We want a small star projector for children's bedrooms: a lamp that throws a film picture of the night sky onto the ceiling or a wall. Parents buy it as a gift, so it has to be cheap to make but not feel like a throwaway. Plan on 100,000 a year. It takes the film discs we already buy in: 24 mm across and 0.8 mm thick, with a flat on the edge 10.8 mm from the centre and a 14 mm picture in the middle. They are PET and go soft at about 75 °C, and rooms can be at 30 °C. A child must be able to swap discs without tools, with no more than 8 N of effort.

From 2 m away I want a picture at least 1.8 m across, and it has to come sharp anywhere from 1 to 5 m. You should be able to aim it from the ceiling down to the wall on either side, with the cord plugged in, and it stays where you put it. The sky turns slowly, one turn in about 5 or 10 minutes as the user chooses, and there's a sleep timer for one or two hours. Quiet enough to fall asleep next to. Power comes from an ordinary USB-C charger, 5 V and 2 A at most, no battery.

It has to fit a 140 mm cube however it's aimed, closed up and without the cord, and weigh under 300 g. It shouldn't fall over on a surface that slopes 10 degrees. Children will lean on it and force things, so allow for a 50 N hand press on top and 0.5 N m on any control that turns.

The designer's answer:

**What the numbers ask for**

The disc and the picture size fix the optics first. A 14 mm picture thrown 1.8 m wide at 2 m needs a focal length of at most 14 × 2000 / 1800 = 15.6 mm. I take 13.5 mm, which gives 2.07 m.

The second hard limit is heat. The film softens at 75 °C and sits in the light, inside a small housing that should make no noise. The third is the lean: 50 N on top of something that must also tilt.

**A ball on one arm**

The works go in a white 110 mm ball that turns about a level axis through its centre, so its distance from the base is the same at every angle. The axis is 68.5 mm above the table.

A yoke with two arms would carry the ball more stiffly, at the price of a second arm and pivot. But the disc must come out somewhere, and between two arms it would have to come out across the axis. With the ball aimed at a wall, that opening would face straight up or down. One arm at the back leaves the front free, and the disc tray slides parallel to the tilt axis. Its opening faces the front at every aim, though the ball must be upright when a disc is changed, or the disc can drop off the open tray.

Loading from above, by lifting out the lens, would save the tray. It would also lose the focus at each change and put the lens in a child's hands.

**Where the cord goes in**

A socket in the base would leave the tilt free, but its wires would have to pass through the pivot, whose 8.2 mm spigot is already filled by an insert and screw. I put the socket in the ball, so no wire crosses the joint. The price is that the plug swings with the ball. In the ball's side, a straight plug would meet the base at about 40 degrees, and the picture would not reach the wall on that side. So the socket and its power board sit at the front, below the tray. There the plug points along the tilt axis and circles 17 mm from it. Its middle is never lower than 51 mm above the table, and the base is 5 mm high.

**Light without a fan**

A 5 W white LED runs at 3.1 V × 0.66 A = 2.05 W. I estimate the film at 65 °C in a 25 °C room, a rise of 40 K. At the full 5 W that rise would scale to about 98 K and ruin the film. A fan would allow more light, but it would hum beside a sleeping child.

The LED sits on a finned aluminium sink, 56 × 40 × 22 mm. Air enters through twelve slots under the ball and leaves through six high at the back. Two polycarbonate condensers send the light through the film toward the stop of the projection lens.

**Three lenses and a twist**

A single lens would be cheaper, but stars near the edge, more than 25 degrees off axis, would smear. Three acrylic lenses sit in a black barrel, each in a seat of its own size.

Focusing from 1 to 5 m moves the barrel only 13.5² / 1000 − 13.5² / 5000 = 0.15 mm. The dome on top turns 120 degrees each way on a 2.5 mm lead, which gives 1.67 mm; the rest takes up tolerances. A slot in the dome pushes a lug on the barrel round. The thread climbs at only about 2.5 degrees, so it cannot run back. Three foam pads press on the dome with 3 × 12.6 mm² × 0.08 MPa = 3 N, and their drag holds the setting.

**Turning the sky round the light**

No axle can cross the light, so the disc lies in a black acetal carrier that runs on a ring 24.6 mm across. It has 100 teeth of module 0.5, and a 20-tooth nylon gear on a bought geared stepper drives it 5:1. One sky turn in 5 minutes is then one shaft turn a minute.

The wheels part whenever the tray opens. Their teeth are pointed, so that they slip into mesh instead of butting.

The tray slides with 0.2 mm under its roof. A bump on a spring arm at each side snaps behind an edge of the rails and holds the tray against its stop. Sideways, the film can lie off axis by 0.1 mm at the rails, 0.1 at the carrier and 0.05 in its recess: 0.25 mm in all.

**A joint that holds its aim**

A screw clamps a cap washer on the spigot's end, so the spigot's length sets the squeeze on a wave spring washer, and the fitter's hand does not. The washer gives 80 N. With friction of 0.2 at mean radii of 7.5 and 7 mm, the joint holds 80 × 0.2 × 14.5 = 0.23 N m. Pressing a button asks 1.6 N × 38 mm = 0.06 N m.

A hand on top puts 50 N × 50 mm = 2.5 N m into the arm. A cemented cover therefore closes the arm to a ribbed box, and the base ring has a 3.4 mm skin.

**Making 100,000 a year**

- Housing, stand, tray and chassis are injection-moulded ABS, white outside and black round the projection lenses. This asks for even walls, draft, and slides for the tray slot, the socket's opening, the vents, the spigot, the arm's hollow and the tray's finger recess.
- The barrel's thread runs in three short studs instead of a full nut, so the lens mount's mould needs no unscrewing core.
- Lenses are moulded in polished inserts, with the gate on a flat of the rim so that its stub stays off the seat.
- The sink is an extruded length, sawn, anodised, drilled and tapped. Friction washer and foam pads are die-cut.
- Motor, LED on its 20 mm star, switches, spring washer, screws and rubber feet are bought.

**Order of assembly**

Lenses go into the barrel, and the barrel into its mount. LED, condenser holder and condensers go on the sink. Motor, lamp, lens mount and control board are screwed to the chassis, and the gear is pressed on the motor's shaft. Upper shell, buttons and dome are laid under the top plate, and the chassis closes them in.

The power board goes into the lower shell. The LED's leads have a spare loop, so they can be plugged in before the shells close. Then come friction washer, stand, spring stack, pivot screw and arm cover, and last the loaded tray.

**Check against the brief**

- Size: met, under 140 mm each way at every aim. It is 115.5 mm deep over knob and arm and 124 wide over the rear feet. It is 107 high upright and 123.5 with the ball on its side.
- Mass: met, 263 g against 300. Apart from the switches, the boards' parts are not drawn, but they weigh far less than the 37 g left.
- Picture: met, 2.07 m at 2 m. Focus from 1 to 5 m: met by travel; sharpness to be tested.
- Aim: met. The plug clears the base at every aim, so the picture reaches the wall on either side with the cord in. Holding the aim: met, 0.23 N m against 0.06.
- Supply: met. The LED's 0.66 A and the motor's 1 W / 5 V = 0.2 A make 0.86 A, against 2 A.
- Film temperature: to be tested. The estimate is 70 °C in a 30 °C room, only 5 K under softening. With the ball on its side, three of the six outlets lie low and the slots may draw less, so that pose must be measured too. The power board stands 2.5 mm in front of the sink, above the fins' open ends. It may hold back some of their warm air, and its own temperature needs measuring too. If the film gets too hot in any pose, the LED's current must come down or the outlets must grow.
- Noise: no fan; the motor is to be tested.
- Speeds and timer: the gearing and buttons allow them. They are set in firmware, still to be written and tested.
- Disc change: no tools. The disc fits its recess, which is 24.1 mm across and 0.8 deep, with the flat at 10.85. The pull is estimated at 4 to 5 N, to be tested. The other hand must hold the ball: 4.5 N at the knob, 87 mm up, is 0.39 N m, against 0.10 from the lamp's weight, and would tip it forward. Whether a child may need both hands is still to be asked of the buyer.
- 10 degree slope: met by estimate. The mass centre is about 6 mm behind the ball's axis and 60 mm up. The rear feet are 18.5 mm behind the axis, so it tips at about 12 degrees.
- 50 N press: to be tested, and the weakest point. The top plate thins to 0.85 mm where button seats lie under its ripples. I estimate a margin a little under 2 for a brief press and almost none for a lasting one. Children do lean, so the plate must be made thicker over the seats before release. The ball also nods by about 3 degrees and comes back: 2.5 because the spring washer yields, and up to 0.5 because the ring bends toward the table between its feet. More than about 5 mm to the side of the tilt axis, 50 N exceeds the joint's 0.23 N m and turns the ball.
- 0.5 N m on the focus: met. It puts 19 N on the stop, about 6 MPa at its foot, where ABS bears about 40. The ball has no stop to force: it slips at 0.23 N m.
- Cost: not costed. Parts, moulds and assembly must be priced for 100,000 a year before release.

One more trade-off: a light base keeps the mass down, but it is easily tipped by a hand that aims the ball. Pressing one side of the ball down turns it at 0.23 / 0.055 = 4.2 N. With the rear feet under the ring, 28.5 mm out, that press would act 32 mm outside the feet: 0.13 N m, against 0.05 from the lamp's weight. So the rear feet stand on two wings of the base, 55 mm out, as far as the ball's sides. The press then acts 13 mm outside, 0.056 N m against 0.075, and turns the ball without tipping the lamp. Further forward it can lean the lamp by about 1.5 degrees, until the ring's rim rests on the table. A sideways push at the top can still topple it, since a joint light enough to give way first would not hold against a button. This stays open: the buyer must name the push it has to stand, and the base must be made wide or heavy enough for it.

design.py (build123d, millimetres) builds the pieces and their assembly, and ends with product, the parts list, where each made piece names the folder of its shop programs. Its other words: bodies: what moves as one, the first standing still; joins: how the copies of a body hold; joints: a tree, each at 0 in the pose drawn; after: joints that move first; holds_by: the pair that keeps a setting, or hand, or load; stops: copies that meet at the end of a range; loops: pins that close a linkage; couples: gears, screws, belts and cables; followers: pushed along until they touch; cables: drawn only; order: each copy with the way it comes from, and how far; show: about six seconds of the product at work; comes_out: pulls right out; along: threaded on before the wire is fixed; limbs: a latch, tab or flap that bends as part of its piece; yearly: how many are made in a year; spec: the ratings, loads, sizes and flows of such a product. Part 1 of 2:

FILE: design.py
"""Star projector: a ball with a film tray, on a ring stand. Pieces of the ball are drawn about its centre, with the tray shut."""
import math

from build123d import *


# Ball
BALL_R, WALL, CENTRE_Z, DRAFT = 55, 2.2, 68.5, 1
SEAM_Z, RIM_Z, TOP_Z, LAP = 2.3, 24.8, 27, 2
FLAT_X, LOBE_R = 49.5, 10.5  # flat and pivot lobe at the back
SLOT_W, SLOT_H, SLOT_Z = 59, 10.4, 17.7
PORT_W, PORT_H, PORT_Z, LAMP_X = 9.6, 3.8, -17, -10.5  # takes a USB Type-C receptacle, shell 8.94 x 3.26
WELLS, POST_Z = [(x, y) for x in (-29, 29) for y in (-34, 34)], -7
VENTS, VENT_R, OUTLETS, OUTLET_Z = 12, 16, (21.5, 25, 28.5), 9.5  # air enters at the bottom and leaves high at the back
PILOT, CLEAR, BOSS_R = 1.6, 2.5, 2.4  # for 2.2 tapping screws
# Top plate, buttons, dome
PLATE_R, RIPPLES, RIPPLE_PITCH, RIPPLE_DEPTH = 48.5, 5, 3.4, 0.35
PLATE_BOSSES = [(x, y) for x in (-24.5, 24.5) for y in (-36.5, 36.5)]
BUTTON_D, BUTTON_R, BUTTON_ANGLES, BUTTON_TRAVEL = 6.4, 38.2, (115, 90, 65), 0.25
BUTTON_SEAT, BUTTON_LIFT = 1, 0.4  # free lift, so that no cap is held down on its switch
LAMP_R, LAMP_ANGLES = 32.8, (95.5, 84.5, 70.5, 59.5)
DOME_R, DOME_TOP_R, DOME_Z, DOME_ARC, EYE_R = 22.5, 11.4, 38.4, 36, 4.9
FOCUS, TAB = 120, 20  # turn each way, width of the stop tab
FLANGE_Z, FLANGE_TOP, FLANGE_R = 24, 25.4, 24.5  # the dome's foot
PAD_D, PAD_T, PAD_R, PAD_ANGLES = 4, 1.5, 22.6, (60, 180, 300)  # foam under the foot, squeezed by a third: 3 N in all
# Tray and drive
TRAY_OUT, TRAY_HALF, TRAY_Z, TRAY_TOP, SEAT_R, SEAT_Z, JOURNAL_R = 36, 27, 18, 21.3, 26, 19.4, 12.3
TAIL_X, JOURNAL_PLAY, FILM_PLAY = 27.5, 0.1, 0.05
PRONG_X, PRONG_W = 39, 3  # two prongs keep the open tray in its channel while the disc is changed
ARM_ROOT, ARM_T, BUMP_X, BUMP_R, BUMP = -25.8, 1.7, -14.8, 1.5, 0.9
RECESS_W, RECESS_H, RECESS_R = 32, 7.3, 48.8
KNOB_R, KNOB_AT, PEG = 4.75, (-53.7, 0, 18.5), (4.4, 3.2)
MODULE, CARRIER_TEETH, GEAR_TEETH, BACKLASH, GEAR_FACE = 0.5, 100, 20, 0.1, 2.8
GATE_DIMPLE = 0.4  # keeps the stubs of the carrier's gates under its face
FILM_R, FILM_Z, FILM_T, IMAGE_R = 12, 20.5, 0.8, 7
GEAR_ANGLE, GEAR_ROOM = -20, 12.4
MOTOR_TURN, MOTOR_Z, MOTOR_OFFSET, MOTOR_EARS, MOTOR_BOSS_R = -22, 11.2, 7, 31, 4.5  # 24BYJ48 stepper
# Chassis and lens mount
CHASSIS_R, DECK_Z, FLOOR_Z, ROOF_Z, ROOF_TOP, RAIL_Y = 48.7, 16.4, TRAY_Z, 21.5, 23, 27.3
SKIRT_R, SKIRT_Z, RAMP_TOE, RAMP_TOP = 50.6, 12.5, -43.3, -35
MOUNT_R, MOUNT_SCREWS, MOUNT_SEAT = 44.8, [(-12, -31), (12, -31), (39, -13.5)], 22.6
LAMP_POSTS, GUSSET = [(-16, -15.2), (-16, 15.2), (23, 7.6)], 16
LEAD, THREAD_Z, ROOT_R, CREST_R, STUD_ANGLES, LUG_Z, LUG_D = 2.5, 24.5, 8.8, 9.6, (150, 270, 390), 32.8, 2
# A lens is: radius and aperture radius of the upper face, of the lower face, flange thickness; convex is positive.
# Three projection lenses (focal length 13.5, cone 59 degrees); two condensers image the LED into their stop
WIDE, COLLIMATING, IMAGING = (3.2, 2.6, -4.2, 1.7, 1.2), (0, 0, 35, 4.2, 1.1), (-11.8, 5, 6.5, 5.5, 1)
LOWER_CONDENSER, UPPER_CONDENSER = (11, 8.8, 0, 0, 2.2), (0, 0, 15.3, 9.4, 2.2)
WIDE_R, COLLIMATING_R, IMAGING_R, LENS_PLAY, GATE_FLAT = 6.3, 6.9, 7.5, 0.05, 0.3  # lenses are moulded to 0.02 on the diameter
RETAINER_H, RING_H, APERTURE_H, STOP_R, BARREL_Z = 3.3, 1.5, 2.8, 1.2, 23
CONDENSER_R, CONDENSER_Z, CONDENSER_TOP, HOLDER_R = 10.4, 5.7, 17.6, 12.1
# Lamp
SINK_Z, SINK_L, SINK_W, SINK_H, SINK_BASE, FINS = -14, 56, 40, 22, 4, 6
STAR_T, STAR_SCREWS, HOLDER_SCREWS, EAR_T = 1.6, [(-9.5, 0), (9.5, 0)], [(-18, 0), (18, 0)], 2
# Boards
CONTROL_R, CONTROL_ANGLES, CONTROL_T, CONTROL_SCREWS = (29.5, 45.2), (-10, 125), 1, [(-9, 41.5), (9, 41.5), (38, -3)]
POWER_PLUG, MOTOR_PLUG, BOARD_PROP, SWITCH_H = (33.5, 19), (36, 7), (34, 19), 1.5
POWER_OUTLINE = [(-19, -30.5), (-19, -45.5), (-11, -48.5), (-7, -48.5), (-5.5, -51.5), (5.5, -51.5), (7, -48.5), (11, -48.5), (19, -45.5), (19, -30.5)]
POWER_Z, POWER_T, POWER_SCREWS, CONTROL_PLUG, LED_PLUG = PORT_Z + 1.6, 1.6, [(-15, -43), (15, -43)], (-12, -34), (10, -34)
POWER_TURN = Rot(Z=-90)  # the power board is drawn with its socket toward -Y, and fitted with it at the front
POWER_POSTS = [tuple((POWER_TURN * Pos(*spot)).position)[:2] for spot in POWER_SCREWS]
# Both ends of a harness have the same pins; leads are listed from pin 1
SUPPLY_LEADS, LED_LEADS = {"+5V": "red", "ENABLE": "white", "GND": "black"}, {"SENSE": "black", "LED": "red"}
MOTOR_LEADS = {"COIL1": "blue", "COIL2": "pink", "COIL3": "yellow", "COIL4": "orange", "+5V": "red"}
# Stand
BASE_R, BASE_HOLE_R, BASE_Z, BASE_TOP, FOOT_Z, WING_R, WING_TOP = 44.3, 23.5, 0.5, 5, 3, 7, 4.6
FEET = [(-34, 0), (18.5, 55), (18.5, -55)]  # the rear feet stand on wings, as far out as the ball's sides
STAND_X, HUB_R, STAND_TAPER, STAND_WALL, BEND_R = 50, 20, 3.5, 1.8, 25.5
BACK_X, BACK_R, COVER_DEPTH, COVER_WALL = 57, 25, 4, 1.4  # the arm's back
COVER_PINS, STAND_RIBS = [(54, CENTRE_Z + 14), (52, 17)], (-14, -7, 0, 7, 14)
RING_SKIN = 3.4  # the ring carries the arm's whole moment
# Pivot: the screw clamps the cap washer on the spigot's end, so the spigot's length sets the wave washer
FRICTION_D, PIVOT_HOLE, SPIGOT_D, INSERT_D, WASHER_D = 20, 8.4, 8.2, 4, 16
WASHER_T, WAVE_GAP, CAP_T = 0.3, 2, 1.2
WASHER_BORE, WAVE_BORE, WAVE_FREE = 10, 12, 3.5  # the arm's collar centres both
SPIGOT_X = STAND_X + STAND_WALL + WASHER_T + WAVE_GAP

UP = (Align.CENTER, Align.CENTER, Align.MIN)
SLOPE = math.tan(math.radians(DRAFT))


def polar(r, angle):
    return r * math.cos(math.radians(angle)), r * math.sin(math.radians(angle))


GEAR_AT = polar(MODULE * (CARRIER_TEETH + GEAR_TEETH) / 2, GEAR_ANGLE)
CARRIER_GATES = [polar(17, 180 + k * 120) for k in range(3)]
MOTOR_PLACE = Pos(*GEAR_AT, MOTOR_Z) * Rot(Z=MOTOR_TURN)
MOTOR_SCREWS = [tuple((MOTOR_PLACE * Pos(x, -MOTOR_OFFSET)).position)[:2] for x in (-MOTOR_EARS / 2, MOTOR_EARS / 2)]
BUTTON_PLACES = [Rot(Z=angle) * Pos(BUTTON_R, 0, ROOF_Z + CONTROL_T) for angle in BUTTON_ANGLES]
IMAGING_Z = BARREL_Z + RETAINER_H
COLLIMATING_Z = IMAGING_Z + IMAGING[4] + RING_H
WIDE_Z = COLLIMATING_Z + COLLIMATING[4] + APERTURE_H


def turned(*points, start=0, arc=360):
    """An outline of (r, z) points, turned about Z."""
    with BuildPart() as body:
        with BuildSketch(Plane.XZ.rotated((0, 0, start))):
            Polygon(*points, align=None)
        revolve(revolution_arc=arc)
    return body.part


def ring(inner, outer, z0, z1, **turn):
    return turned((inner, z0), (outer, z0), (outer, z1), (inner, z1), **turn)


def pins(places, r, tip, root):
    """Drafted posts or cored holes, of radius r at the height tip."""
    pin = turned((0, tip), (r, tip), (r + abs(root - tip) * SLOPE * 0.6, root), (0, root))
    return [pin.moved(Pos(*place)) for place in places]


def pilots(places, mouth, end):
    """Cored holes for tapping screws."""
    return pins(places, PILOT / 2, end, mouth)


def holes(places, d, z0, z1):
    return [ring(0, d / 2, z0, z1).moved(Pos(*place)) for place in places]


def block(x0, x1, y0, y1, z0, z1):
    return Solid.make_box(x1 - x0, y1 - y0, z1 - z0, Plane((x0, y0, z0)))


def prism(points, y0, y1):
    """An outline of (x, z) points, drawn out along Y."""
    with BuildPart() as body:
        with BuildSketch(Plane.XZ.offset(-y1)):
            Polygon(*points, align=None)
        extrude(amount=y1 - y0, dir=(0, -1, 0))
    return body.part


def screw_axis(x, z):
    return Pos(x, 0, z) * Rot(Y=90)


def flat(inset, lean):
    """The plane of the ball's flat back, leaning by its draft."""
    return Plane((FLAT_X - inset, 0, SEAM_Z), z_dir=(1, 0, lean * SLOPE))


def lap(inset, z0, z1):
    """The ball's outline at the seam, set in."""
    with BuildPart() as body:
        add(ring(0, BALL_R - inset, z0, z1))
        split(bisect_by=flat(inset, 0), keep=Keep.BOTTOM)
    return body.part


def bowl(inset, lean=0, top=SEAM_Z):
    """The lower half of the ball, set in; above the equator it runs on at the draft angle."""
    r = BALL_R - inset
    with BuildPart() as body:
        with BuildSketch(Plane.XZ):
            with BuildLine():
                arc = CenterArc((0, 0), r, -90, 90 - DRAFT)
                Polyline(arc @ 1, ((arc @ 1).X + (top - (arc @ 1).Y) * SLOPE, top), (0, top), arc @ 0)
            make_face()
        revolve()
        split(bisect_by=flat(inset, lean), keep=Keep.BOTTOM)
    return body.part


def slot(inset=0, taper=-0.6):
    """The tray's opening, drafted for the slide that forms it."""
    with BuildPart() as body:
        with BuildSketch(Plane.YZ.offset(-32)):
            with Locations((0, SLOT_Z)):
                RectangleRounded(SLOT_W - 2 * inset, SLOT_H - 0.3 - 2 * inset, 1.9)
        extrude(amount=-BALL_R, taper=taper)
    return body.part


def port():
    """The USB-C opening and the power lamp's pinhole."""
    with BuildPart() as body:
        with BuildSketch(Plane.XZ.offset(BALL_R - 7)):
            with Locations((0, PORT_Z)):
                SlotOverall(PORT_W, PORT_H)
            with Locations((LAMP_X, PORT_Z)):
                Circle(0.5)
        extrude(amount=30)
    return body.part.moved(POWER_TURN)


def outlets():
    """Vents on both sides of the arm, drafted for their slide"""
    with BuildPart() as body:
        with BuildSketch(Plane.YZ.offset(38)):
            with Locations(*[(side * y, OUTLET_Z) for y in OUTLETS for side in (1, -1)]):
                SlotOverall(10, 1.9, rotation=90)
        extrude(amount=20, taper=-0.6)
    return body.part


def make_upper_shell():
    with BuildPart() as room:
        Sphere(BALL_R - WALL)
        split(bisect_by=flat(WALL, 1), keep=Keep.BOTTOM)
    with BuildPart() as shell:
        Sphere(BALL_R)
        split(bisect_by=flat(0, 1), keep=Keep.BOTTOM)
        add(block(-60, 60, -60, 60, SEAM_Z, RIM_Z), mode=Mode.INTERSECT)
        add(lap(1.15, SEAM_Z - LAP + 0.2, SEAM_Z))
        add([room.part, slot(), outlets()], mode=Mode.SUBTRACT)
        with BuildSketch(Plane.YZ.offset(FLAT_X - 4)):
            Circle(LOBE_R + 0.15)
        extrude(amount=5, mode=Mode.SUBTRACT)
    return shell.part


def make_lower_shell():
    with BuildPart() as inside:  # screw wells, board bosses and two ribs behind the pivot
        add(pins(WELLS, 3.6, POST_Z, -45) + pins(POWER_POSTS, BOSS_R, POWER_Z, -35))
        with BuildSketch(Plane.XY.offset(6)):
            with Locations((FLAT_X - 6, 4.6), (FLAT_X - 6, -4.6)):
                Rectangle(11, 1.4)
        extrude(amount=-44, taper=-0.6)
        add(bowl(1, top=7), mode=Mode.INTERSECT)
    with BuildPart() as shell:
        add(bowl(0))
        add(lap(1.05, SEAM_Z - LAP, SEAM_Z), mode=Mode.SUBTRACT)
        with BuildSketch(Plane.YZ.offset(FLAT_X)):
            Circle(LOBE_R)
        extrude(amount=-WALL - 0.5)
        add(bowl(WALL, -1, top=12), mode=Mode.SUBTRACT)
        add(inside.part)
        add(pins([(0, 0)], SPIGOT_D / 2 - 0.05, SPIGOT_X - FLAT_X, 0)[0].moved(screw_axis(FLAT_X, 0)))
        add(pins(WELLS, 2.3, POST_Z - WALL, -45) + holes(WELLS, CLEAR, POST_Z - 3, POST_Z), mode=Mode.SUBTRACT)
        add(pilots(POWER_POSTS, POWER_Z, POWER_Z - 9.5), mode=Mode.SUBTRACT)
        with BuildSketch(Plane.XY.offset(POWER_Z - 0.2)):  # room for the power board's tongue
            Polygon((-51.7, 5.7), (-51.7, -5.7), (-47.3, -7.9), (-47.3, 7.9), align=None)
        extrude(amount=8, taper=-DRAFT, mode=Mode.SUBTRACT)
        add(port(), mode=Mode.SUBTRACT)
        with BuildSketch(Plane.XY.offset(-BALL_R)):
            with PolarLocations(VENT_R, VENTS):
                SlotOverall(13, 2.2)
        extrude(amount=10, taper=-DRAFT, mode=Mode.SUBTRACT)
        with BuildSketch(Plane.YZ.offset(SPIGOT_X)):  # for an M3 heat-set insert
            Circle(INSERT_D / 2)
        extrude(amount=-8, mode=Mode.SUBTRACT)
    return shell.part


def button_flange(gap):
    with BuildSketch() as flange:
        Circle(BUTTON_D / 2 + 1.1 + gap)
        Rectangle(BUTTON_D + 0.8 + 2 * gap, 12, mode=Mode.INTERSECT)
    return flange.sketch


def make_top_plate():
    valleys = [(DOME_R + 0.3 + k * RIPPLE_PITCH, TOP_Z - RIPPLE_DEPTH) for k in range(RIPPLES + 1)]
    lip = math.sqrt((BALL_R - WALL) ** 2 - RIM_Z**2) - 0.15
    flange = button_flange(0.15)
    with BuildPart() as plate:
        with BuildSketch(Plane.XZ):
            with BuildLine():
                for a, b in zip(valleys, valleys[1:]):
                    ThreePointArc(a, (a[0] + RIPPLE_PITCH / 2, TOP_Z), b)
                Polyline(valleys[-1], (valleys[-1][0] + 0.9, TOP_Z), (PLATE_R - 1.8, TOP_Z), (PLATE_R - 0.6, TOP_Z - 0.8), (PLATE_R, RIM_Z),
                         (lip, RIM_Z), (lip - 0.1, RIM_Z - 1.5), (lip - 1.1, RIM_Z - 1.5), (lip - 1.2, RIM_Z),
                         (FLANGE_R + 3.4, RIM_Z), (FLANGE_R + 3.3, FLANGE_TOP), (valleys[0][0], FLANGE_TOP), valleys[0])
            make_face()
        revolve()
        add(pins(PLATE_BOSSES, BOSS_R, FLOOR_Z, RIM_Z) + pins([BOARD_PROP], 0.7, ROOF_Z + CONTROL_T + 0.1, RIM_Z))
        add(pilots(PLATE_BOSSES, FLOOR_Z, RIM_Z + 0.3), mode=Mode.SUBTRACT)
        add(holes([polar(BUTTON_R, a) for a in BUTTON_ANGLES], BUTTON_D + 0.4, RIM_Z, TOP_Z + 1), mode=Mode.SUBTRACT)
        add(holes([polar(LAMP_R, a) for a in LAMP_ANGLES], 1, RIM_Z, TOP_Z + 1), mode=Mode.SUBTRACT)
        with BuildSketch(Plane.XY.offset(RIM_Z)):  # seats that keep the buttons from turning
            with Locations(*[Rot(Z=a) * Pos(BUTTON_R, 0) for a in BUTTON_ANGLES]):
                add(flange)
        extrude(amount=BUTTON_SEAT, mode=Mode.SUBTRACT)
    return plate.part


def make_button():
    """Drawn from the board's face; its pip stands on the switch."""
    seat, top = (z - ROOF_Z - CONTROL_T for z in (RIM_Z + BUTTON_SEAT - BUTTON_LIFT, TOP_Z + 1))
    flange = button_flange(0)
    with BuildPart() as cap:
        with BuildSketch(Plane.XY.offset(seat)):
            add(flange)
        extrude(amount=-0.9)
        add(ring(0, BUTTON_D / 2, seat, top))
        fillet(cap.edges().sort_by(Axis.Z)[-1], 0.7)
        add(ring(0, 1, SWITCH_H, seat))
        add(ring(1, 2.1, SWITCH_H, top - 1.5), mode=Mode.SUBTRACT)
    return cap.part


def dome_room(inset):
    with BuildPart() as body:
        with BuildSketch(Plane.XZ):
            with BuildLine():
                arc = RadiusArc((DOME_R - inset, TOP_Z - inset / 3), (DOME_TOP_R + inset / 3, DOME_Z - inset * 1.1), -DOME_ARC)
                Polyline(arc @ 1, (0, (arc @ 1).Y), (0, FLANGE_Z), (DOME_R - inset + 0.06, FLANGE_Z), arc @ 0)
            make_face()
        revolve()
    return body.part


def make_focus_dome():
    """The flank's fine grain is etched into the mould"""
    half, throat, foot = LUG_D / 2 + 0.15, LUG_Z - 1.3, TOP_Z
    with BuildPart() as collar:  # the barrel's lug fits only its one slot, which is flared and in line with the stop tab
        add(turned((CREST_R + 2.1, foot), (CREST_R + 3.1, foot), (CREST_R + 3.25, DOME_Z), (CREST_R + 1.95, DOME_Z)))
        with BuildSketch(Plane.YZ):
            Polygon((-half - 3.5, foot), (half + 3.5, foot), (half, throat), (half - 0.05, DOME_Z), (0.05 - half, DOME_Z), (-half, throat), align=None)
        extrude(amount=DOME_R, mode=Mode.SUBTRACT)
        add(dome_room(1), mode=Mode.INTERSECT)
    with BuildPart() as dome:
        add(dome_room(0))
        fillet(dome.edges().sort_by(Axis.Z)[-1], 1)
        add([ring(0, FLANGE_R, FLANGE_Z, FLANGE_TOP), ring(DOME_R, FLANGE_R + 2.5, FLANGE_Z, FLANGE_TOP - 0.2, start=-TAB / 2, arc=TAB)])
        add(dome_room(1.8), mode=Mode.SUBTRACT)
        add(collar.part)
        for k, r in enumerate((9.7, 8.2, 6.7), 1):
            add(ring(0, r, DOME_Z - 0.3 * k, DOME_Z), mode=Mode.SUBTRACT)
        add(turned((0, DOME_Z - 3), (EYE_R, DOME_Z - 3), (EYE_R, DOME_Z - 1.3), (EYE_R + 0.4, DOME_Z - 0.9), (0, DOME_Z - 0.9)), mode=Mode.SUBTRACT)
    return dome.part


def make_foam_pad():
    """Self-adhesive EVA foam of 80 kPa at this squeeze, drawn at its free thickness; its drag keeps the focus."""
    return ring(0, PAD_D / 2, 0, PAD_T)


def behind_front(more=0):
    """The room behind the tray's curved front."""
    return turned((0, 10), (52.2 + more, 10), (47.8 + more, TRAY_TOP), (47.8 + more, 26), (0, 26))

def make_tray():
    bottom, edge = SLOT_Z - SLOT_H / 2 + 0.5, TRAY_HALF - ARM_T
    gap = [(ARM_ROOT, edge - 0.3), (ARM_ROOT, edge - 0.7), (ARM_ROOT + 0.5, edge - 1), (BUMP_X + 2.8, edge - 1), (BUMP_X + 2.8, 30), (BUMP_X + 1.4, 30), (BUMP_X + 1.4, edge), (ARM_ROOT + 0.5, edge)]
    lead_in = lambda x, half: prism([(x - 1.7, TRAY_Z), (x + 1, TRAY_Z), (x + 1, TRAY_Z + 1.6)], -half, half)
    with BuildPart() as front:
        Sphere(BALL_R)
        add(slot(0.05, 0.6), mode=Mode.INTERSECT)
        add(behind_front(), mode=Mode.SUBTRACT)
    with BuildPart() as pad:  # backs the finger recess
        add(turned((RECESS_R - 1.5, bottom + 0.1), (51.5, bottom + 0.1), (50, TRAY_Z), (RECESS_R - 1.6, TRAY_Z), start=158, arc=44))
    with BuildPart() as tray:
        with BuildSketch(Plane.XY.offset(TRAY_TOP)) as deck:
            with Locations((PRONG_X, 0)):
                Rectangle(92, 2 * TRAY_HALF, align=(Align.MAX, Align.CENTER))
            chamfer(deck.vertices().group_by(Axis.X)[-1], 1)
            with Locations((TAIL_X, 0)):
                RectangleRounded(20, 2 * (TRAY_HALF - PRONG_W), 1, align=(Align.MIN, Align.CENTER), mode=Mode.SUBTRACT)
        extrude(amount=TRAY_Z - TRAY_TOP, taper=0.6)
        add([lead_in(PRONG_X, TRAY_HALF), lead_in(TAIL_X, TRAY_HALF - PRONG_W - 0.5)], mode=Mode.SUBTRACT)
        add(behind_front(1), mode=Mode.INTERSECT)
        for side in (1, -1):  # spring arms, each with its bump and a slight swell before it
            add(pins([(BUMP_X, side * (TRAY_HALF + BUMP - BUMP_R))], BUMP_R - 0.03, TRAY_Z, TRAY_TOP) + pins([(BUMP_X - 4, side * (TRAY_HALF - 4.85))], 5, TRAY_Z, TRAY_TOP))
            with BuildSketch(Plane.XY.offset(TRAY_TOP)):
                Polygon(*[(x, side * y) for x, y in gap][::side], align=None)
            extrude(amount=TRAY_Z - TRAY_TOP, taper=-0.6, mode=Mode.SUBTRACT)
        with BuildSketch(Plane.XY.offset(TRAY_Z)):  # cored from below
            Rectangle(100, 2 * edge - 5)
            Circle(46.5, mode=Mode.INTERSECT)
            Circle(SEAT_R + 1.8, mode=Mode.SUBTRACT)
            split(bisect_by=Plane.YZ.offset(-19), keep=Keep.BOTTOM)
        extrude(amount=1.5, mode=Mode.SUBTRACT)
        add([ring(0, SEAT_R, SEAT_Z, TRAY_TOP), ring(19, SEAT_R, SEAT_Z - 0.2, SEAT_Z), ring(0, JOURNAL_R + JOURNAL_PLAY, TRAY_Z, SEAT_Z)], mode=Mode.SUBTRACT)
        with BuildSketch(Plane.XY.offset(TRAY_TOP)):  # notch for the drive gear
            with Locations((GEAR_AT[0] + 5, GEAR_AT[1])):
                SlotCenterToCenter(10, 13)
        extrude(amount=TRAY_Z - TRAY_TOP, taper=-0.6, mode=Mode.SUBTRACT)
        add([front.part, pad.part])
        with BuildPart(mode=Mode.SUBTRACT):
            with BuildSketch(Plane.YZ.offset(-BALL_R)):
                with Locations((0, SLOT_Z)):
                    SlotOverall(RECESS_W + 0.6, RECESS_H + 0.4)
            extrude(amount=10, taper=4)
            add(ring(0, RECESS_R, 10, 26), mode=Mode.SUBTRACT)
        with Locations(KNOB_AT):  # the knob's seat and peg
            Sphere(KNOB_R + 0.1, mode=Mode.SUBTRACT)
        with BuildSketch(Plane.YZ.offset(KNOB_AT[0] - 1.5)):
            with Locations((0, KNOB_AT[2])):
                Rectangle(PEG[1], PEG[0])
        extrude(amount=7.3, taper=-0.6)
    return tray.part


def make_knob():
    """Its socket opens toward +Z."""
    with BuildPart() as knob:
        Sphere(KNOB_R)
        with BuildSketch(Plane.XY.offset(-1.5)):
            Rectangle(PEG[0] + 0.15, PEG[1] + 0.15)
        extrude(amount=7, taper=-0.6, mode=Mode.SUBTRACT)
    return knob.part

def toothed(teeth):
    """Outline of a 20 degree involute wheel, with a tooth on +X. The tips are pointed, so that they cannot butt as the tray shuts."""
    pitch = MODULE * teeth / 2
    base, root, shoulder, tip = pitch * math.cos(math.radians(20)), pitch - 1.6 * MODULE, pitch + 0.7 * MODULE, pitch + 1.4 * MODULE
    involute = lambda r: math.tan(a := math.acos(min(base / r, 1))) - a
    half = lambda r: math.degrees((math.pi * MODULE - BACKLASH) / 4 / pitch + involute(pitch) - involute(r))
    radii, step = (max(root, base), pitch, shoulder), 360 / teeth
    rise, fall = ([polar(r, side * half(r)) for r in radii] for side in (-1, 1))
    gap = [polar(root, half(root)), polar(root, step - half(root))]
    with BuildLine() as tooth:
        ThreePointArc(*rise)
        Polyline(rise[2], (tip, 0), fall[2])
        ThreePointArc(*fall)
        Polyline(*([fall[0], *gap, polar(base, step - half(base))] if base > root else gap))
    return Face(Wire([edge.rotate(Axis.Z, k * step) for k in range(teeth) for edge in tooth.edges()]))


def film_outline(gap):
    """The film's frame, with a flat that keys it to the carrier."""
    with BuildSketch() as outline:
        Circle(FILM_R + gap)
        split(bisect_by=Plane.YZ.offset(FILM_R - 1.2 + gap), keep=Keep.BOTTOM)
    return outline.sketch


def make_carrier():
    top, teeth, seat = TRAY_TOP, toothed(CARRIER_TEETH), film_outline(FILM_PLAY)
    with BuildPart() as carrier:
        with BuildSketch(Plane.XY.offset(SEAT_Z)):
            add(teeth)
            Circle(IMAGE_R + 1, mode=Mode.SUBTRACT)
        extrude(amount=top - SEAT_Z)
        add(ring(JOURNAL_R - 1.3, JOURNAL_R, TRAY_Z + 0.2, SEAT_Z))
        with BuildSketch(Plane.XY.offset(FILM_Z)):
            add(seat)
            with GridLocations(0, 2 * FILM_R - 2, 1, 2):  # nail notches
                Circle(4.5)
        extrude(amount=2, mode=Mode.SUBTRACT)
        add(holes(CARRIER_GATES, 2.4, top - GATE_DIMPLE, top), mode=Mode.SUBTRACT)  # gate dimples
    return carrier.part


def make_film():
    outline = film_outline(0)
    with BuildPart() as film:
        with BuildSketch():
            add(outline)
        extrude(amount=FILM_T)
    return film.part


def make_drive_gear():
    """Drawn from the motor's face; the bore grips a shaft of 5 with flats 3 apart, and sits on its shoulder."""
    teeth = toothed(GEAR_TEETH)
    with BuildPart() as gear:
        with BuildSketch(Plane.XY.offset(TRAY_TOP - MOTOR_Z)):
            add(teeth)
        extrude(amount=-GEAR_FACE)
        add(pins([(0, 0)], 3.9, 4, 8))
        with BuildSketch():
            Circle(4.9 / 2)
            Rectangle(6, 2.9, mode=Mode.INTERSECT)
        extrude(amount=12, mode=Mode.SUBTRACT)
    return gear.part


def make_motor():
    with BuildPart() as motor:
        with BuildSketch():
            with Locations((0, -MOTOR_OFFSET)):
                SlotCenterToCenter(MOTOR_EARS, 6)
                with GridLocations(MOTOR_EARS, 0, 2, 1):
                    Circle(1.5, mode=Mode.SUBTRACT)
        extrude(amount=-0.8)
        add(holes([(0, -MOTOR_OFFSET)], 24, -19, 0) + [ring(0, MOTOR_BOSS_R, 0, 1.5), block(-6, 6, -MOTOR_OFFSET - 15, -MOTOR_OFFSET, -16, -1)])
        add(ring(0, 2.53, -4, 1.5), mode=Mode.SUBTRACT)
    return motor.part


def make_motor_shaft():
    with BuildPart() as shaft:
        add(ring(0, 2.5, -4, 10))
        add([block(-3, 3, y, y + 2, 4, 10) for y in (1.5, -3.5)], mode=Mode.SUBTRACT)
    return shaft.part


def gusset(place, turn):
    with BuildPart() as web:
        for z, length, thickness in ((DECK_Z, GUSSET, 1.5), (SINK_Z + 3, 4, 0.95)):
            with BuildSketch(Plane((*place, z))):
                Rectangle(length, thickness, rotation=turn)
        loft()
    return web.part


def make_chassis():
    """The tray's floor and rails, with posts for lamp, motor and shell"""
    catch = BUMP_X - math.sqrt(BUMP_R**2 - (RAIL_Y - TRAY_HALF - BUMP + BUMP_R + 0.25) ** 2)  # keeps the arms bent by 0.25 when shut
    snug, outer = TRAY_HALF + 0.1, RAIL_Y + 2.1  # the rails close in at their ends, and centre the shut tray
    rail = [(-37, RAIL_Y + 0.9), (-34, RAIL_Y), (catch, RAIL_Y), (catch + 0.4, RAIL_Y + 1), (BUMP_X + 2, RAIL_Y + 1), (BUMP_X + 3, RAIL_Y),
            (TAIL_X - 6.5, RAIL_Y), (TAIL_X - 3.5, snug), (TAIL_X + 1.5, snug), (TAIL_X + 1.5, outer), (-37, outer)]
    bosses = MOUNT_SCREWS + CONTROL_SCREWS
    register = turned((0, MOTOR_Z + 0.2), (GEAR_ROOM / 2 + 1.3, MOTOR_Z + 0.2), (GEAR_ROOM / 2 + 1.4, DECK_Z), (0, DECK_Z))
    with BuildPart() as skirt:  # closes the slot under the tray
        add(turned((0, SKIRT_Z), (SKIRT_R, SKIRT_Z), (CHASSIS_R, FLOOR_Z), (0, FLOOR_Z)))
        add(prism([(RAMP_TOE, SKIRT_Z), (RAMP_TOE + 2.2, SKIRT_Z), (RAMP_TOP + 2.2, FLOOR_Z), (RAMP_TOE, FLOOR_Z)], -outer - 0.3, outer + 0.3), mode=Mode.INTERSECT)
    with BuildPart() as chassis:
        with BuildSketch(Plane.XY.offset(FLOOR_Z)):
            Circle(CHASSIS_R)
            with Locations((RAMP_TOE, 0)):
                Rectangle(89.6, 100, align=(Align.MIN, Align.CENTER), mode=Mode.INTERSECT)
        extrude(amount=DECK_Z - FLOOR_Z)
        add(skirt.part)
        add(prism([(RAMP_TOE, SKIRT_Z + 0.5), (RAMP_TOP, FLOOR_Z), (RAMP_TOE, FLOOR_Z)], -RAIL_Y - 0.5, RAIL_Y + 0.5), mode=Mode.SUBTRACT)  # leads the tray up from the sill
        with BuildSketch(Plane.XY.offset(FLOOR_Z)):  # rails and the tray's stop
            Polygon(*rail, align=None)
            mirror(about=Plane.XZ)
            with Locations((TAIL_X + 0.8, 6)):
                Rectangle(1.6, 16)
        extrude(amount=ROOF_Z - FLOOR_Z, taper=0.6)
        add(pins(bosses, BOSS_R, ROOF_Z, FLOOR_Z) + pins(MOTOR_SCREWS, 2.6, MOTOR_Z, DECK_Z) + [register.moved(Pos(*GEAR_AT))])
        add(pins(bosses, BOSS_R, DECK_Z - 1, DECK_Z) + pins([polar(BUTTON_R, a) for a in BUTTON_ANGLES], 1.2, ROOF_Z, FLOOR_Z))  # a post backs each switch
        add([gusset(place, turn) for place in LAMP_POSTS for turn in (0, 90)])
        for posts, tip in ((WELLS, POST_Z), (LAMP_POSTS, SINK_Z)):
            add(pins(posts, BOSS_R, tip, DECK_Z))
            add(pins(posts, 1.3, tip + 9, FLOOR_Z) + pilots(posts, tip, tip + 9), mode=Mode.SUBTRACT)
        add(pilots(bosses, ROOF_Z, DECK_Z - 1) + pins(MOTOR_SCREWS, 0.95, FLOOR_Z, MOTOR_Z), mode=Mode.SUBTRACT)
        add(pins([GEAR_AT], GEAR_ROOM / 2, MOTOR_Z + 1.8, FLOOR_Z), mode=Mode.SUBTRACT)
        add(holes([GEAR_AT], 2 * MOTOR_BOSS_R + 0.1, MOTOR_Z, DECK_Z), mode=Mode.SUBTRACT)  # centres the motor's boss, and so sets the mesh
        add(holes(PLATE_BOSSES, CLEAR, DECK_Z, FLOOR_Z) + [ring(0, HOLDER_R + 0.1, DECK_Z, FLOOR_Z), block(31, 41, 1, 23, DECK_Z, FLOOR_Z)], mode=Mode.SUBTRACT)
    return chassis.part


def thread(inner, outer, z, start, arc):
    """A right-hand trapezoidal rib: inner and outer are (radius, width), z its height at angle 0."""
    with BuildPart() as rib:
        with BuildSketch(Plane.XZ):
            Polygon((inner[0], -inner[1] / 2), (outer[0], -outer[1] / 2), (outer[0], outer[1] / 2), (inner[0], inner[1] / 2), align=None)
        with BuildLine():
            Helix(LEAD, LEAD * arc / 360, ROOT_R)
        sweep(is_frenet=True)
    return rib.part.moved(Pos(Z=z + LEAD * start / 360) * Rot(Z=start))


def roof_flare():
    """The room under the mount's front rim, which leads the tray down from the top of its slot."""
    return turned((MOUNT_R - 3, ROOF_Z), (MOUNT_R + 1, ROOF_Z), (MOUNT_R + 1, ROOF_TOP - 0.1), (MOUNT_R, ROOF_TOP - 0.1), start=137, arc=86)


def make_lens_mount():
    bore, top = CREST_R + 0.1, LUG_Z - 2.1
    with BuildPart() as mount:
        add(turned((bore + 0.07, ROOF_Z), (MOUNT_R, ROOF_Z), (MOUNT_R, ROOF_TOP), (bore + 1.65, ROOF_TOP), (bore + 1.5, top), (bore + 0.05, top), (bore, THREAD_Z + 4.1), (bore, THREAD_Z + 2.2)))
        add([ring(CONTROL_R[0] - 0.5, 50, ROOF_Z, ROOF_TOP, start=CONTROL_ANGLES[0] - 1, arc=CONTROL_ANGLES[1] - CONTROL_ANGLES[0] + 2),
             block(-50, 50, -50, -34.4, ROOF_Z, ROOF_TOP)], mode=Mode.SUBTRACT)
        add(turned((MOUNT_R - 3, ROOF_TOP), (MOUNT_R, ROOF_TOP), (MOUNT_R, ROOF_TOP + 1), start=134, arc=92))
        add(roof_flare(), mode=Mode.SUBTRACT)
        add([thread((ROOT_R + 0.2, 0.9), (bore + 0.3, 1.9), THREAD_Z + LEAD / 2, a - 15, 30) for a in STUD_ANGLES])
        add([ring(FLANGE_R + 0.5, FLANGE_R + 3, ROOF_TOP, FLANGE_TOP - 0.3, start=a, arc=8) for a in (FOCUS + TAB / 2, -FOCUS - TAB / 2 - 8)])
        add([ring(PAD_R - 1.2, PAD_R + 0.4, ROOF_TOP, FLANGE_Z - 0.2, start=a + 7, arc=106) for a in PAD_ANGLES])  # a seat for the dome when a hand presses it
        add(block(14, 18, -0.5, 0.5, ROOF_TOP, ROOF_TOP + 0.4))  # the barrel is run right down, then back until its lug is over this mark
        add(holes([GEAR_AT], GEAR_ROOM, ROOF_Z, FLANGE_Z), mode=Mode.SUBTRACT)
        add(holes(MOUNT_SCREWS, CLEAR, ROOF_Z, ROOF_TOP) + holes(MOUNT_SCREWS, 4.6, MOUNT_SEAT, ROOF_TOP) + holes(PLATE_BOSSES, 5.8, ROOF_Z, ROOF_TOP), mode=Mode.SUBTRACT)
    return mount.part


def make_barrel():
    """Each lens has a seat of its own size, which centres it; damping grease fills the thread's play"""
    seat, bore, floor = WIDE_Z + WIDE[4], [], BARREL_Z
    for r, z, top in ((IMAGING_R, IMAGING_Z, IMAGING_Z + IMAGING[4] + 0.2), (COLLIMATING_R, COLLIMATING_Z, COLLIMATING_Z + COLLIMATING[4] + 0.2), (WIDE_R, WIDE_Z, seat)):
        bore, floor = bore + [(r + 0.15, floor), (r + LENS_PLAY, z - 0.5), (r + LENS_PLAY, top)], top
    with BuildPart() as barrel:
        add(turned(*bore, (WIDE[1] + 0.1, seat), (WIDE[1] + 0.1, seat + 0.5), (WIDE[1] + 0.5, seat + 0.9), (EYE_R + 0.5, seat + 1.2), (ROOT_R, seat + 1.2), (ROOT_R, BARREL_Z)))
        add(thread((ROOT_R - 0.2, 1.8), (CREST_R, 0.8), THREAD_Z, 0, 900))
        with BuildSketch(Plane.YZ.offset(ROOT_R - 0.5)):
            with Locations((0, LUG_Z)):
                Circle(LUG_D / 2)
        extrude(amount=4.7)
    return barrel.part


def lens(radius, upper_r, upper_a, lower_r, lower_a, flange, parabolic=False):
    """A lens that stands on its flat flange; a flat on the rim keeps the gate's stub off the seat."""
    with BuildPart() as body:
        with BuildSketch(Plane.XZ):
            with BuildLine():
                Polyline((upper_a, flange), (radius, flange), (radius, 0), (lower_a, 0))
                poles = []
                for r, a, z, way in ((upper_r, upper_a, flange, 1), (lower_r, lower_a, 0, -1)):
                    sag = a * a / (2 * r) if r and parabolic else math.copysign(abs(r) - math.sqrt(r * r - a * a), r)
                    poles.append((0, z + way * sag))
                    if r and parabolic:
                        Bezier(poles[-1], (a / 2, z + way * sag), (a, z))
                    elif r:
                        TangentArc(poles[-1], (a, z), tangent=(1, 0))
                Line(*poles)
            make_face()
        revolve()
        split(bisect_by=Plane.YZ.offset(radius - GATE_FLAT), keep=Keep.BOTTOM)
    return body.part


def make_wide_angle_lens():
    return lens(WIDE_R, *WIDE)


def make_collimating_lens():
    return lens(COLLIMATING_R, *COLLIMATING)


def make_imaging_lens():
    return lens(IMAGING_R, *IMAGING)


def make_lower_condenser():
    return lens(CONDENSER_R, *LOWER_CONDENSER, parabolic=True)


def make_upper_condenser():
    return lens(CONDENSER_R, *UPPER_CONDENSER)


def make_lens_ring():
    return ring(IMAGING[1] + 0.3, COLLIMATING_R, 0, RING_H)


def make_retainer():
    return turned((IMAGING_R - 1, 0), (IMAGING_R + 0.1, 0), (IMAGING_R - 0.05, RETAINER_H), (IMAGING[3] + 0.3, RETAINER_H))


def make_aperture_ring():
    return turned((4.5, 0), (WIDE_R, 0), (WIDE_R, APERTURE_H), (STOP_R, APERTURE_H), (STOP_R, APERTURE_H - 0.3))


def make_condenser_spacer():
    h = CONDENSER_TOP - CONDENSER_Z - LOWER_CONDENSER[4] - UPPER_CONDENSER[4]
    return turned((CONDENSER_R - 1.1, 0), (CONDENSER_R - 0.05, 0), (CONDENSER_R + 0.05, h), (CONDENSER_R - 1, h))


def lead_notch():
    """The way out for the LED's leads."""
    return ring(12, 15, SINK_Z, SINK_Z + 3, start=-102, arc=24)


def make_condenser_holder():
    """The upper condenser is cemented into its mouth."""
    r, ledge = CONDENSER_R + 0.1, CONDENSER_Z - 1.5
    with BuildPart() as holder:
        with BuildSketch(Plane.XY.offset(SINK_Z)):
            SlotCenterToCenter(2 * HOLDER_SCREWS[1][0], 8)
            Circle(13.5, mode=Mode.SUBTRACT)
            with Locations(*HOLDER_SCREWS):
                Circle(1.45, mode=Mode.SUBTRACT)
        extrude(amount=EAR_T)
        add(turned((12.7, SINK_Z), (14.4, SINK_Z), (14.1, CONDENSER_Z), (HOLDER_R + 0.1, CONDENSER_Z), (HOLDER_R, CONDENSER_TOP - 0.5), (HOLDER_R - 0.4, CONDENSER_TOP),
                   (r + 0.12, CONDENSER_TOP), (r, CONDENSER_Z), (r - 1.5, CONDENSER_Z), (r - 1.5, ledge), (12.45, ledge)))
        add(lead_notch(), mode=Mode.SUBTRACT)
    return holder.part


def sink_section():
    pitch = (SINK_W - 2) / (FINS - 1)
    with BuildSketch() as section:
        Rectangle(SINK_W, SINK_BASE, align=(Align.CENTER, Align.MAX))
        with Locations((0, -SINK_BASE)), GridLocations(pitch, 0, FINS, 1):
            Polygon((-1, 0), (-0.6, SINK_BASE - SINK_H), (0.6, SINK_BASE - SINK_H), (1, 0), align=None)
        fillet([v for v in section.vertices() if v.Y < -SINK_BASE - 1 or v.Y < 0 and abs(v.X) < SINK_W / 2 - 1], 0.5)
    return section.sketch


def make_heat_sink():
    section = sink_section()
    with BuildPart() as sink:
        with BuildSketch(Plane.YZ):
            add(section)
        extrude(amount=SINK_L / 2, both=True)
        add(holes(STAR_SCREWS + HOLDER_SCREWS, 2.5, -SINK_BASE, 0), mode=Mode.SUBTRACT)  # M2.5
        add(holes(LAMP_POSTS, CLEAR, -SINK_BASE, 0), mode=Mode.SUBTRACT)
    return sink.part


def make_led():
    """The star lies on thermal paste"""
    with BuildPart() as led:
        with BuildSketch():
            Circle(10)
            with PolarLocations(STAR_SCREWS[1][0], 6):
                Circle(1.5, mode=Mode.SUBTRACT)
        extrude(amount=STAR_T)
        add(block(-2.5, 2.5, -2.5, 2.5, STAR_T, STAR_T + 0.7))
        with Locations((0, 0, STAR_T + 0.7)):
            Sphere(2.2, arc_size1=0, align=UP)
    return led.part


def make_control_board():
    with BuildPart() as board:
        add(ring(*CONTROL_R, 0, CONTROL_T, start=CONTROL_ANGLES[0], arc=CONTROL_ANGLES[1] - CONTROL_ANGLES[0]))
        add(holes(PLATE_BOSSES, 5.8, 0, CONTROL_T) + holes(CONTROL_SCREWS, CLEAR, 0, CONTROL_T) + holes([GEAR_AT], GEAR_ROOM, 0, CONTROL_T), mode=Mode.SUBTRACT)
    return board.part


def make_power_board():
    """Fitted with its parts downward, so that the socket reaches the wall."""
    with BuildPart() as board:
        with BuildSketch():
            Polygon(*POWER_OUTLINE, align=None)
            with Locations(*POWER_SCREWS):
                Circle(CLEAR / 2, mode=Mode.SUBTRACT)
        extrude(amount=POWER_T)
    return board.part


def make_switch():
    with BuildPart() as switch:
        Box(5.2, 5.2, 0.9, align=UP)
        add(ring(0, 1.05, 0.9 - 0.2 - BUTTON_TRAVEL, 0.9), mode=Mode.SUBTRACT)
    return switch.part


def make_switch_stem():
    return ring(0, 1, 0.7, SWITCH_H)


def behind(x, r, inset):
    """All that lies behind and under an upright at x which bends at radius r into the base; inset moves the face back."""
    z = (BASE_TOP if x == STAND_X else BASE_Z) + r
    with BuildPart() as body:
        with BuildSketch(Plane.XZ):
            with BuildLine():
                arc = CenterArc((x - r, z), r + inset, -90, 90)
                Polyline(arc @ 1, (x + inset, 110), (90, 110), (90, -20), (x - r, -20), arc @ 0)
            make_face()
        extrude(amount=40, both=True)
    return body.part


def upright(inset):
    """The arm's outline: round at the pivot, wider at the foot, drafted toward the back."""
    with BuildPart() as body:
        with BuildSketch(Plane.YZ.offset(STAND_X - BEND_R - 2)):
            with BuildLine():
                hub = CenterArc((0, CENTRE_Z), HUB_R + 0.3 - inset, STAND_TAPER, 180 - 2 * STAND_TAPER)
                Polyline(hub @ 1, hub @ 1 + (hub % 1) * 80, hub @ 0 - (hub % 0) * 80, hub @ 0)
            make_face()
        extrude(amount=40, taper=0.6)
    return body.part


def base_disc(inset, top):
    return turned((0, BASE_Z), (BASE_R - inset, BASE_Z), (BASE_R - inset - (top - BASE_Z) * SLOPE, top), (0, top))

def make_stand():
    blend = HUB_R + 6.7
    with BuildPart() as wings:  # carry the rear feet
        with BuildSketch(Plane.XY.offset(BASE_Z)):
            with Locations((FEET[1][0], 0)):
                SlotOverall(2 * (FEET[1][1] + WING_R), 2 * WING_R, rotation=90)
        extrude(amount=WING_TOP - BASE_Z, taper=DRAFT)
        fillet(wings.edges().group_by(Axis.Z)[-1], 0.8)
        add(block(0, 40, -30, 30, 0, 6), mode=Mode.SUBTRACT)
    with BuildPart() as foot:  # where the arm blends into the ring
        with BuildSketch(Plane.YZ):
            with Locations((0, BASE_TOP + 0.5)):
                Rectangle(2 * blend, 5)
            with Locations((0, BASE_TOP + 3)), GridLocations(2 * blend, 0, 2, 1):
                Circle(3, mode=Mode.SUBTRACT)
        extrude(amount=STAND_X)
        add(upright(0))
        add(behind(STAND_X, BEND_R, 0), mode=Mode.INTERSECT)
        add(base_disc(0, 20), mode=Mode.INTERSECT)
    with BuildPart() as ribs:
        with BuildSketch(Plane.YZ.offset(BACK_X - COVER_WALL)):
            with Locations(*[(y, CENTRE_Z / 2 + 4) for y in STAND_RIBS]):
                Rectangle(1.2, CENTRE_Z + 4)
        extrude(amount=-16, taper=-0.6)
        add([pins([(0, 0)], BOSS_R, 0, -8)[0].moved(screw_axis(*spot)) for spot in COVER_PINS])
        add(ring(0, WASHER_D / 2 + 1.8, 0, 10).moved(screw_axis(STAND_X, CENTRE_Z)))  # a collar round the pivot's washers
        add(pins([(0, 0)], WASHER_D / 2 + 0.4, 0, 10)[0].moved(screw_axis(STAND_X, CENTRE_Z)), mode=Mode.SUBTRACT)
        add(behind(STAND_X, BEND_R, 1), mode=Mode.INTERSECT)
        add([behind(BACK_X, BACK_R, -COVER_WALL - 0.1), base_disc(1, 30)], mode=Mode.SUBTRACT)
    with BuildPart() as arm:
        add(upright(0))
        add(behind(STAND_X, BEND_R, 0), mode=Mode.INTERSECT)
        add([behind(BACK_X, BACK_R, -COVER_DEPTH), base_disc(1, 30)], mode=Mode.SUBTRACT)
        split(bisect_by=Plane.XY.offset(BASE_Z + 1))
        with BuildPart(mode=Mode.SUBTRACT):
            add(upright(COVER_WALL + 0.2))
            add(behind(STAND_X, BEND_R, STAND_WALL), mode=Mode.INTERSECT)
    with BuildPart() as hollow:
        add(base_disc(STAND_WALL, 20))
        add(behind(STAND_X, BEND_R, RING_SKIN), mode=Mode.INTERSECT)
        add(upright(2.5), mode=Mode.INTERSECT)
        add(base_disc(STAND_WALL, BASE_TOP - RING_SKIN))
        add(ring(0, BASE_HOLE_R + STAND_WALL, 0, FOOT_Z), mode=Mode.SUBTRACT)
        add(holes(FEET, 10.4, 0, FOOT_Z))
        with BuildSketch(Plane.XY.offset(BASE_Z)):  # ribs under the arm's foot
            with Locations(*[(BASE_R - 14, y) for y in STAND_RIBS]):
                Rectangle(28, 1.2)
        extrude(amount=20, taper=-0.6, mode=Mode.SUBTRACT)
    with BuildPart() as stand:
        add(base_disc(0, BASE_TOP))
        add(pins([(0, 0)], BASE_HOLE_R, BASE_Z, BASE_TOP), mode=Mode.SUBTRACT)
        fillet(stand.edges().group_by(Axis.Z)[-1], 0.8)
        add([foot.part, arm.part, ribs.part, wings.part])
        add([hollow.part] + holes(FEET[:1], 10, BASE_TOP - 0.4, BASE_TOP), mode=Mode.SUBTRACT)
        add([pins([(0, 0)], 1.1, -2.3, 4)[0].moved(screw_axis(*spot)) for spot in COVER_PINS], mode=Mode.SUBTRACT)
        add(ring(0, PIVOT_HOLE / 2, 0, 3).moved(screw_axis(STAND_X, CENTRE_Z)), mode=Mode.SUBTRACT)
    return stand.part


def arm_back(inset):
    """The arm's rounded back, set in."""
    with BuildPart() as body:
        add(upright(inset))
        add(behind(BACK_X, BACK_R, -inset), mode=Mode.SUBTRACT)
        split(bisect_by=Plane.YZ.offset(BACK_X - BACK_R + 2))
        back = [face for face in body.faces() if face.normal_at().X > 0.3]
        fillet([e for face in back for e in face.edges() if abs(e.center().Y) > 10 or e.center().Z > CENTRE_Z], COVER_DEPTH - 0.3 - inset)
    return body.part

def make_arm_cover():
    """Cemented to rim and ribs, it closes the arm to a box; the hole lets a key reach the pivot screw"""
    with BuildPart() as dowels:
        add([pins([(0, 0)], 1, -2, 5)[0].moved(screw_axis(*spot)) for spot in COVER_PINS])
        add(behind(BACK_X, BACK_R, -0.5), mode=Mode.SUBTRACT)
    with BuildPart() as cover:
        add(arm_back(0))
        add(behind(BACK_X, BACK_R, -COVER_DEPTH), mode=Mode.INTERSECT)
        add([arm_back(COVER_WALL), base_disc(-0.2, 30)], mode=Mode.SUBTRACT)
        add(dowels.part)
        add(ring(0, 3.5, -COVER_WALL, 0).moved(screw_axis(BACK_X, CENTRE_Z)), mode=Mode.SUBTRACT)
    return cover.part


def make_friction_washer():
    return ring(PIVOT_HOLE / 2, FRICTION_D / 2, 0, STAND_X - FLAT_X)


def make_screw(d, length, head_d, head_h, point):
    return turned((0, -length), (d * (0.1 if point else 0.39), -length), (d / 2, -length + d * (0.8 if point else 0.12)), (d / 2, 0),
                  (head_d / 2, 0), (head_d / 2, head_h * 0.4), (head_d * 0.25, head_h), (0, head_h))


def make_foot():
    return turned((0, -3), (4.2, -3), (5, 0), (0, 0))


if __name__ == "__main__":
    ball = Pos(Z=CENTRE_Z)
    tray = Pos(X=-TRAY_OUT) * ball
    wheel = tray * Rot(Z=GEAR_ANGLE + 180 / CARRIER_TEETH)
    shaft = ball * Pos(*GEAR_AT, MOTOR_Z) * Rot(Z=GEAR_ANGLE)
    down = lambda places, z: [ball * Pos(*place, z) for place in places]
    up = lambda places, z: [place * Rot(X=180) for place in down(places, z)]
    pivot = lambda x: screw_axis(x, CENTRE_Z)
    screw, long_screw = (make_screw(2.2, length, 4.2, 1.8, True) for length in (6.5, 9.5))
    motor_screw, sink_screw = make_screw(2.6, 6.5, 4.9, 2.1, True), make_screw(2.5, 6, 5, 2.1, False)
    button, switch, stem, foot, pad = make_button(), make_switch(), make_switch_stem(), make_foot(), make_foam_pad()
    assembly = Compound(children=[
        Pos() * make_stand(),  # Stand-1
        Pos() * make_arm_cover(),  # Arm cover-1
        *[Pos(*place, FOOT_Z) * foot for place in FEET],  # Foot
        pivot(FLAT_X) * make_friction_washer(),  # Friction washer-1
        pivot(STAND_X + STAND_WALL) * ring(WASHER_BORE / 2, WASHER_D / 2, 0, WASHER_T),  # Washer-1
        pivot(SPIGOT_X - WAVE_GAP) * ring(WAVE_BORE / 2, WASHER_D / 2, 0, WAVE_GAP),  # Wave washer-1
        pivot(SPIGOT_X) * ring(1.6, WASHER_D / 2, 0, CAP_T),  # Cap washer-1
        pivot(SPIGOT_X + CAP_T) * make_screw(3, 6, 5.7, 1.65, False),  # Pivot screw-1
        pivot(SPIGOT_X) * ring(1.5, INSERT_D / 2, -6, 0),  # Insert-1
        ball * make_lower_shell(),  # Lower shell-1
        ball * make_upper_shell(),  # Upper shell-1
        ball * make_top_plate(),  # Top plate-1
        ball * make_chassis(),  # Chassis-1
        *[place * long_screw for place in up(WELLS, POST_Z - WALL)],  # Shell screw
        *[place * screw for place in up(PLATE_BOSSES, DECK_Z)],  # Chassis screw
        ball * Pos(Z=ROOF_Z) * make_control_board(),  # Control board-1
        *[ball * place * switch for place in BUTTON_PLACES],  # Tact switch
        *[ball * place * stem for place in BUTTON_PLACES],  # Switch stem
        *[ball * place * button for place in BUTTON_PLACES],  # Button
        ball * POWER_TURN * Pos(Z=POWER_Z + POWER_T) * Rot(Y=180) * make_power_board(),  # Power board-1
        *[place * screw for place in down(CONTROL_SCREWS, ROOF_Z + CONTROL_T) + down(POWER_POSTS, POWER_Z + POWER_T)],  # Board screw
        ball * make_lens_mount(),  # Lens mount-1
        *[place * screw for place in down(MOUNT_SCREWS, MOUNT_SEAT)],  # Mount screw
        *[place * pad for place in down([polar(PAD_R, a) for a in PAD_ANGLES], ROOF_TOP)],  # Foam pad
        ball * make_focus_dome(),  # Focus dome-1
        ball * make_barrel(),  # Barrel-1
        ball * Pos(Z=WIDE_Z) * make_wide_angle_lens(),  # Wide-angle lens-1
        ball * Pos(Z=WIDE_Z - APERTURE_H) * make_aperture_ring(),  # Aperture ring-1
        ball * Pos(Z=COLLIMATING_Z) * make_collimating_lens(),  # Collimating lens-1
        ball * Pos(Z=IMAGING_Z) * make_imaging_lens(),  # Imaging lens-1
        ball * Pos(Z=COLLIMATING_Z - RING_H) * make_lens_ring(),  # Lens ring-1
        ball * Pos(Z=BARREL_Z) * make_retainer(),  # Retainer-1
        ball * make_condenser_holder(),  # Condenser holder-1
        ball * Pos(Z=CONDENSER_Z) * make_lower_condenser(),  # Lower condenser-1
        ball * Pos(Z=CONDENSER_Z + LOWER_CONDENSER[4]) * make_condenser_spacer(),  # Condenser spacer-1
        ball * Pos(Z=CONDENSER_TOP - UPPER_CONDENSER[4]) * make_upper_condenser(),  # Upper condenser-1
        *[place * long_screw for place in up(LAMP_POSTS, SINK_Z - SINK_BASE)],  # Holder screw
        ball * Pos(Z=SINK_Z) * make_heat_sink(),  # Heat sink-1
        ball * Pos(Z=SINK_Z) * make_led(),  # LED-1
        *[place * sink_screw for place in down(STAR_SCREWS, SINK_Z + STAR_T) + down(HOLDER_SCREWS, SINK_Z + EAR_T)],  # Sink screw
        ball * MOTOR_PLACE * make_motor(),  # Motor-1
        shaft * make_motor_shaft(),  # Motor shaft-1
        shaft * make_drive_gear(),  # Drive gear-1
        *[place * motor_screw for place in up(MOTOR_SCREWS, MOTOR_Z - 0.8)],  # Motor screw
        tray * make_tray(),  # Tray-1
        tray * Pos(KNOB_AT) * Rot(Y=90) * make_knob(),  # Knob-1
        wheel * make_carrier(),  # Carrier-1
        wheel * Pos(Z=FILM_Z) * make_film(),  # Film disc-1
    ])


def at(x, y, z):
    """A point of the ball, in the product's frame."""
    return [x, y, CENTRE_Z + z]


def copies(name, count):
    return [f"{name}-{k + 1}" for k in range(count)]


def made(names, material, finish):
    return {name: {"folder": name.lower().replace(" ", "_").replace("-", "_"), "material": material, "finish": finish} for name in names}


def put(names, way, travel, **more):
    return {"put": [names] if isinstance(names, str) else names, "from": way, "travel": travel, **more}


def wire(colour, *points):
    """A lead through points of the ball, each with its direction."""
    return {"d": 0.9, "finish": f"{colour} plastic", "through": [["ball", at(*point), way] for point, way in points]}


X, Y, Z, NX, NY, NZ = [1, 0, 0], [0, 1, 0], [0, 0, 1], [-1, 0, 0], [0, -1, 0], [0, 0, -1]
STEPPER = "geared stepper motor 24BYJ48 5 V 1 W, 64:1"
SWITCH = "tact switch 5.2 x 5.2 x 1.5, 1.6 N, 12 V 50 mA"
SHUT = {"tray": TRAY_OUT}
LENSES = ["Wide-angle lens-1", "Aperture ring-1", "Collimating lens-1", "Lens ring-1", "Imaging lens-1", "Retainer-1"]
SIDES = {"far spring arm": 1, "near spring arm": -1}
BUTTONS = ["power", "speed", "timer"]
motor_lead = lambda k: tuple((MOTOR_PLACE * Pos(1.25 * k, -MOTOR_OFFSET - 15, -8)).position)

product = {
    "name": "Star projector",
    "yearly": 100000,
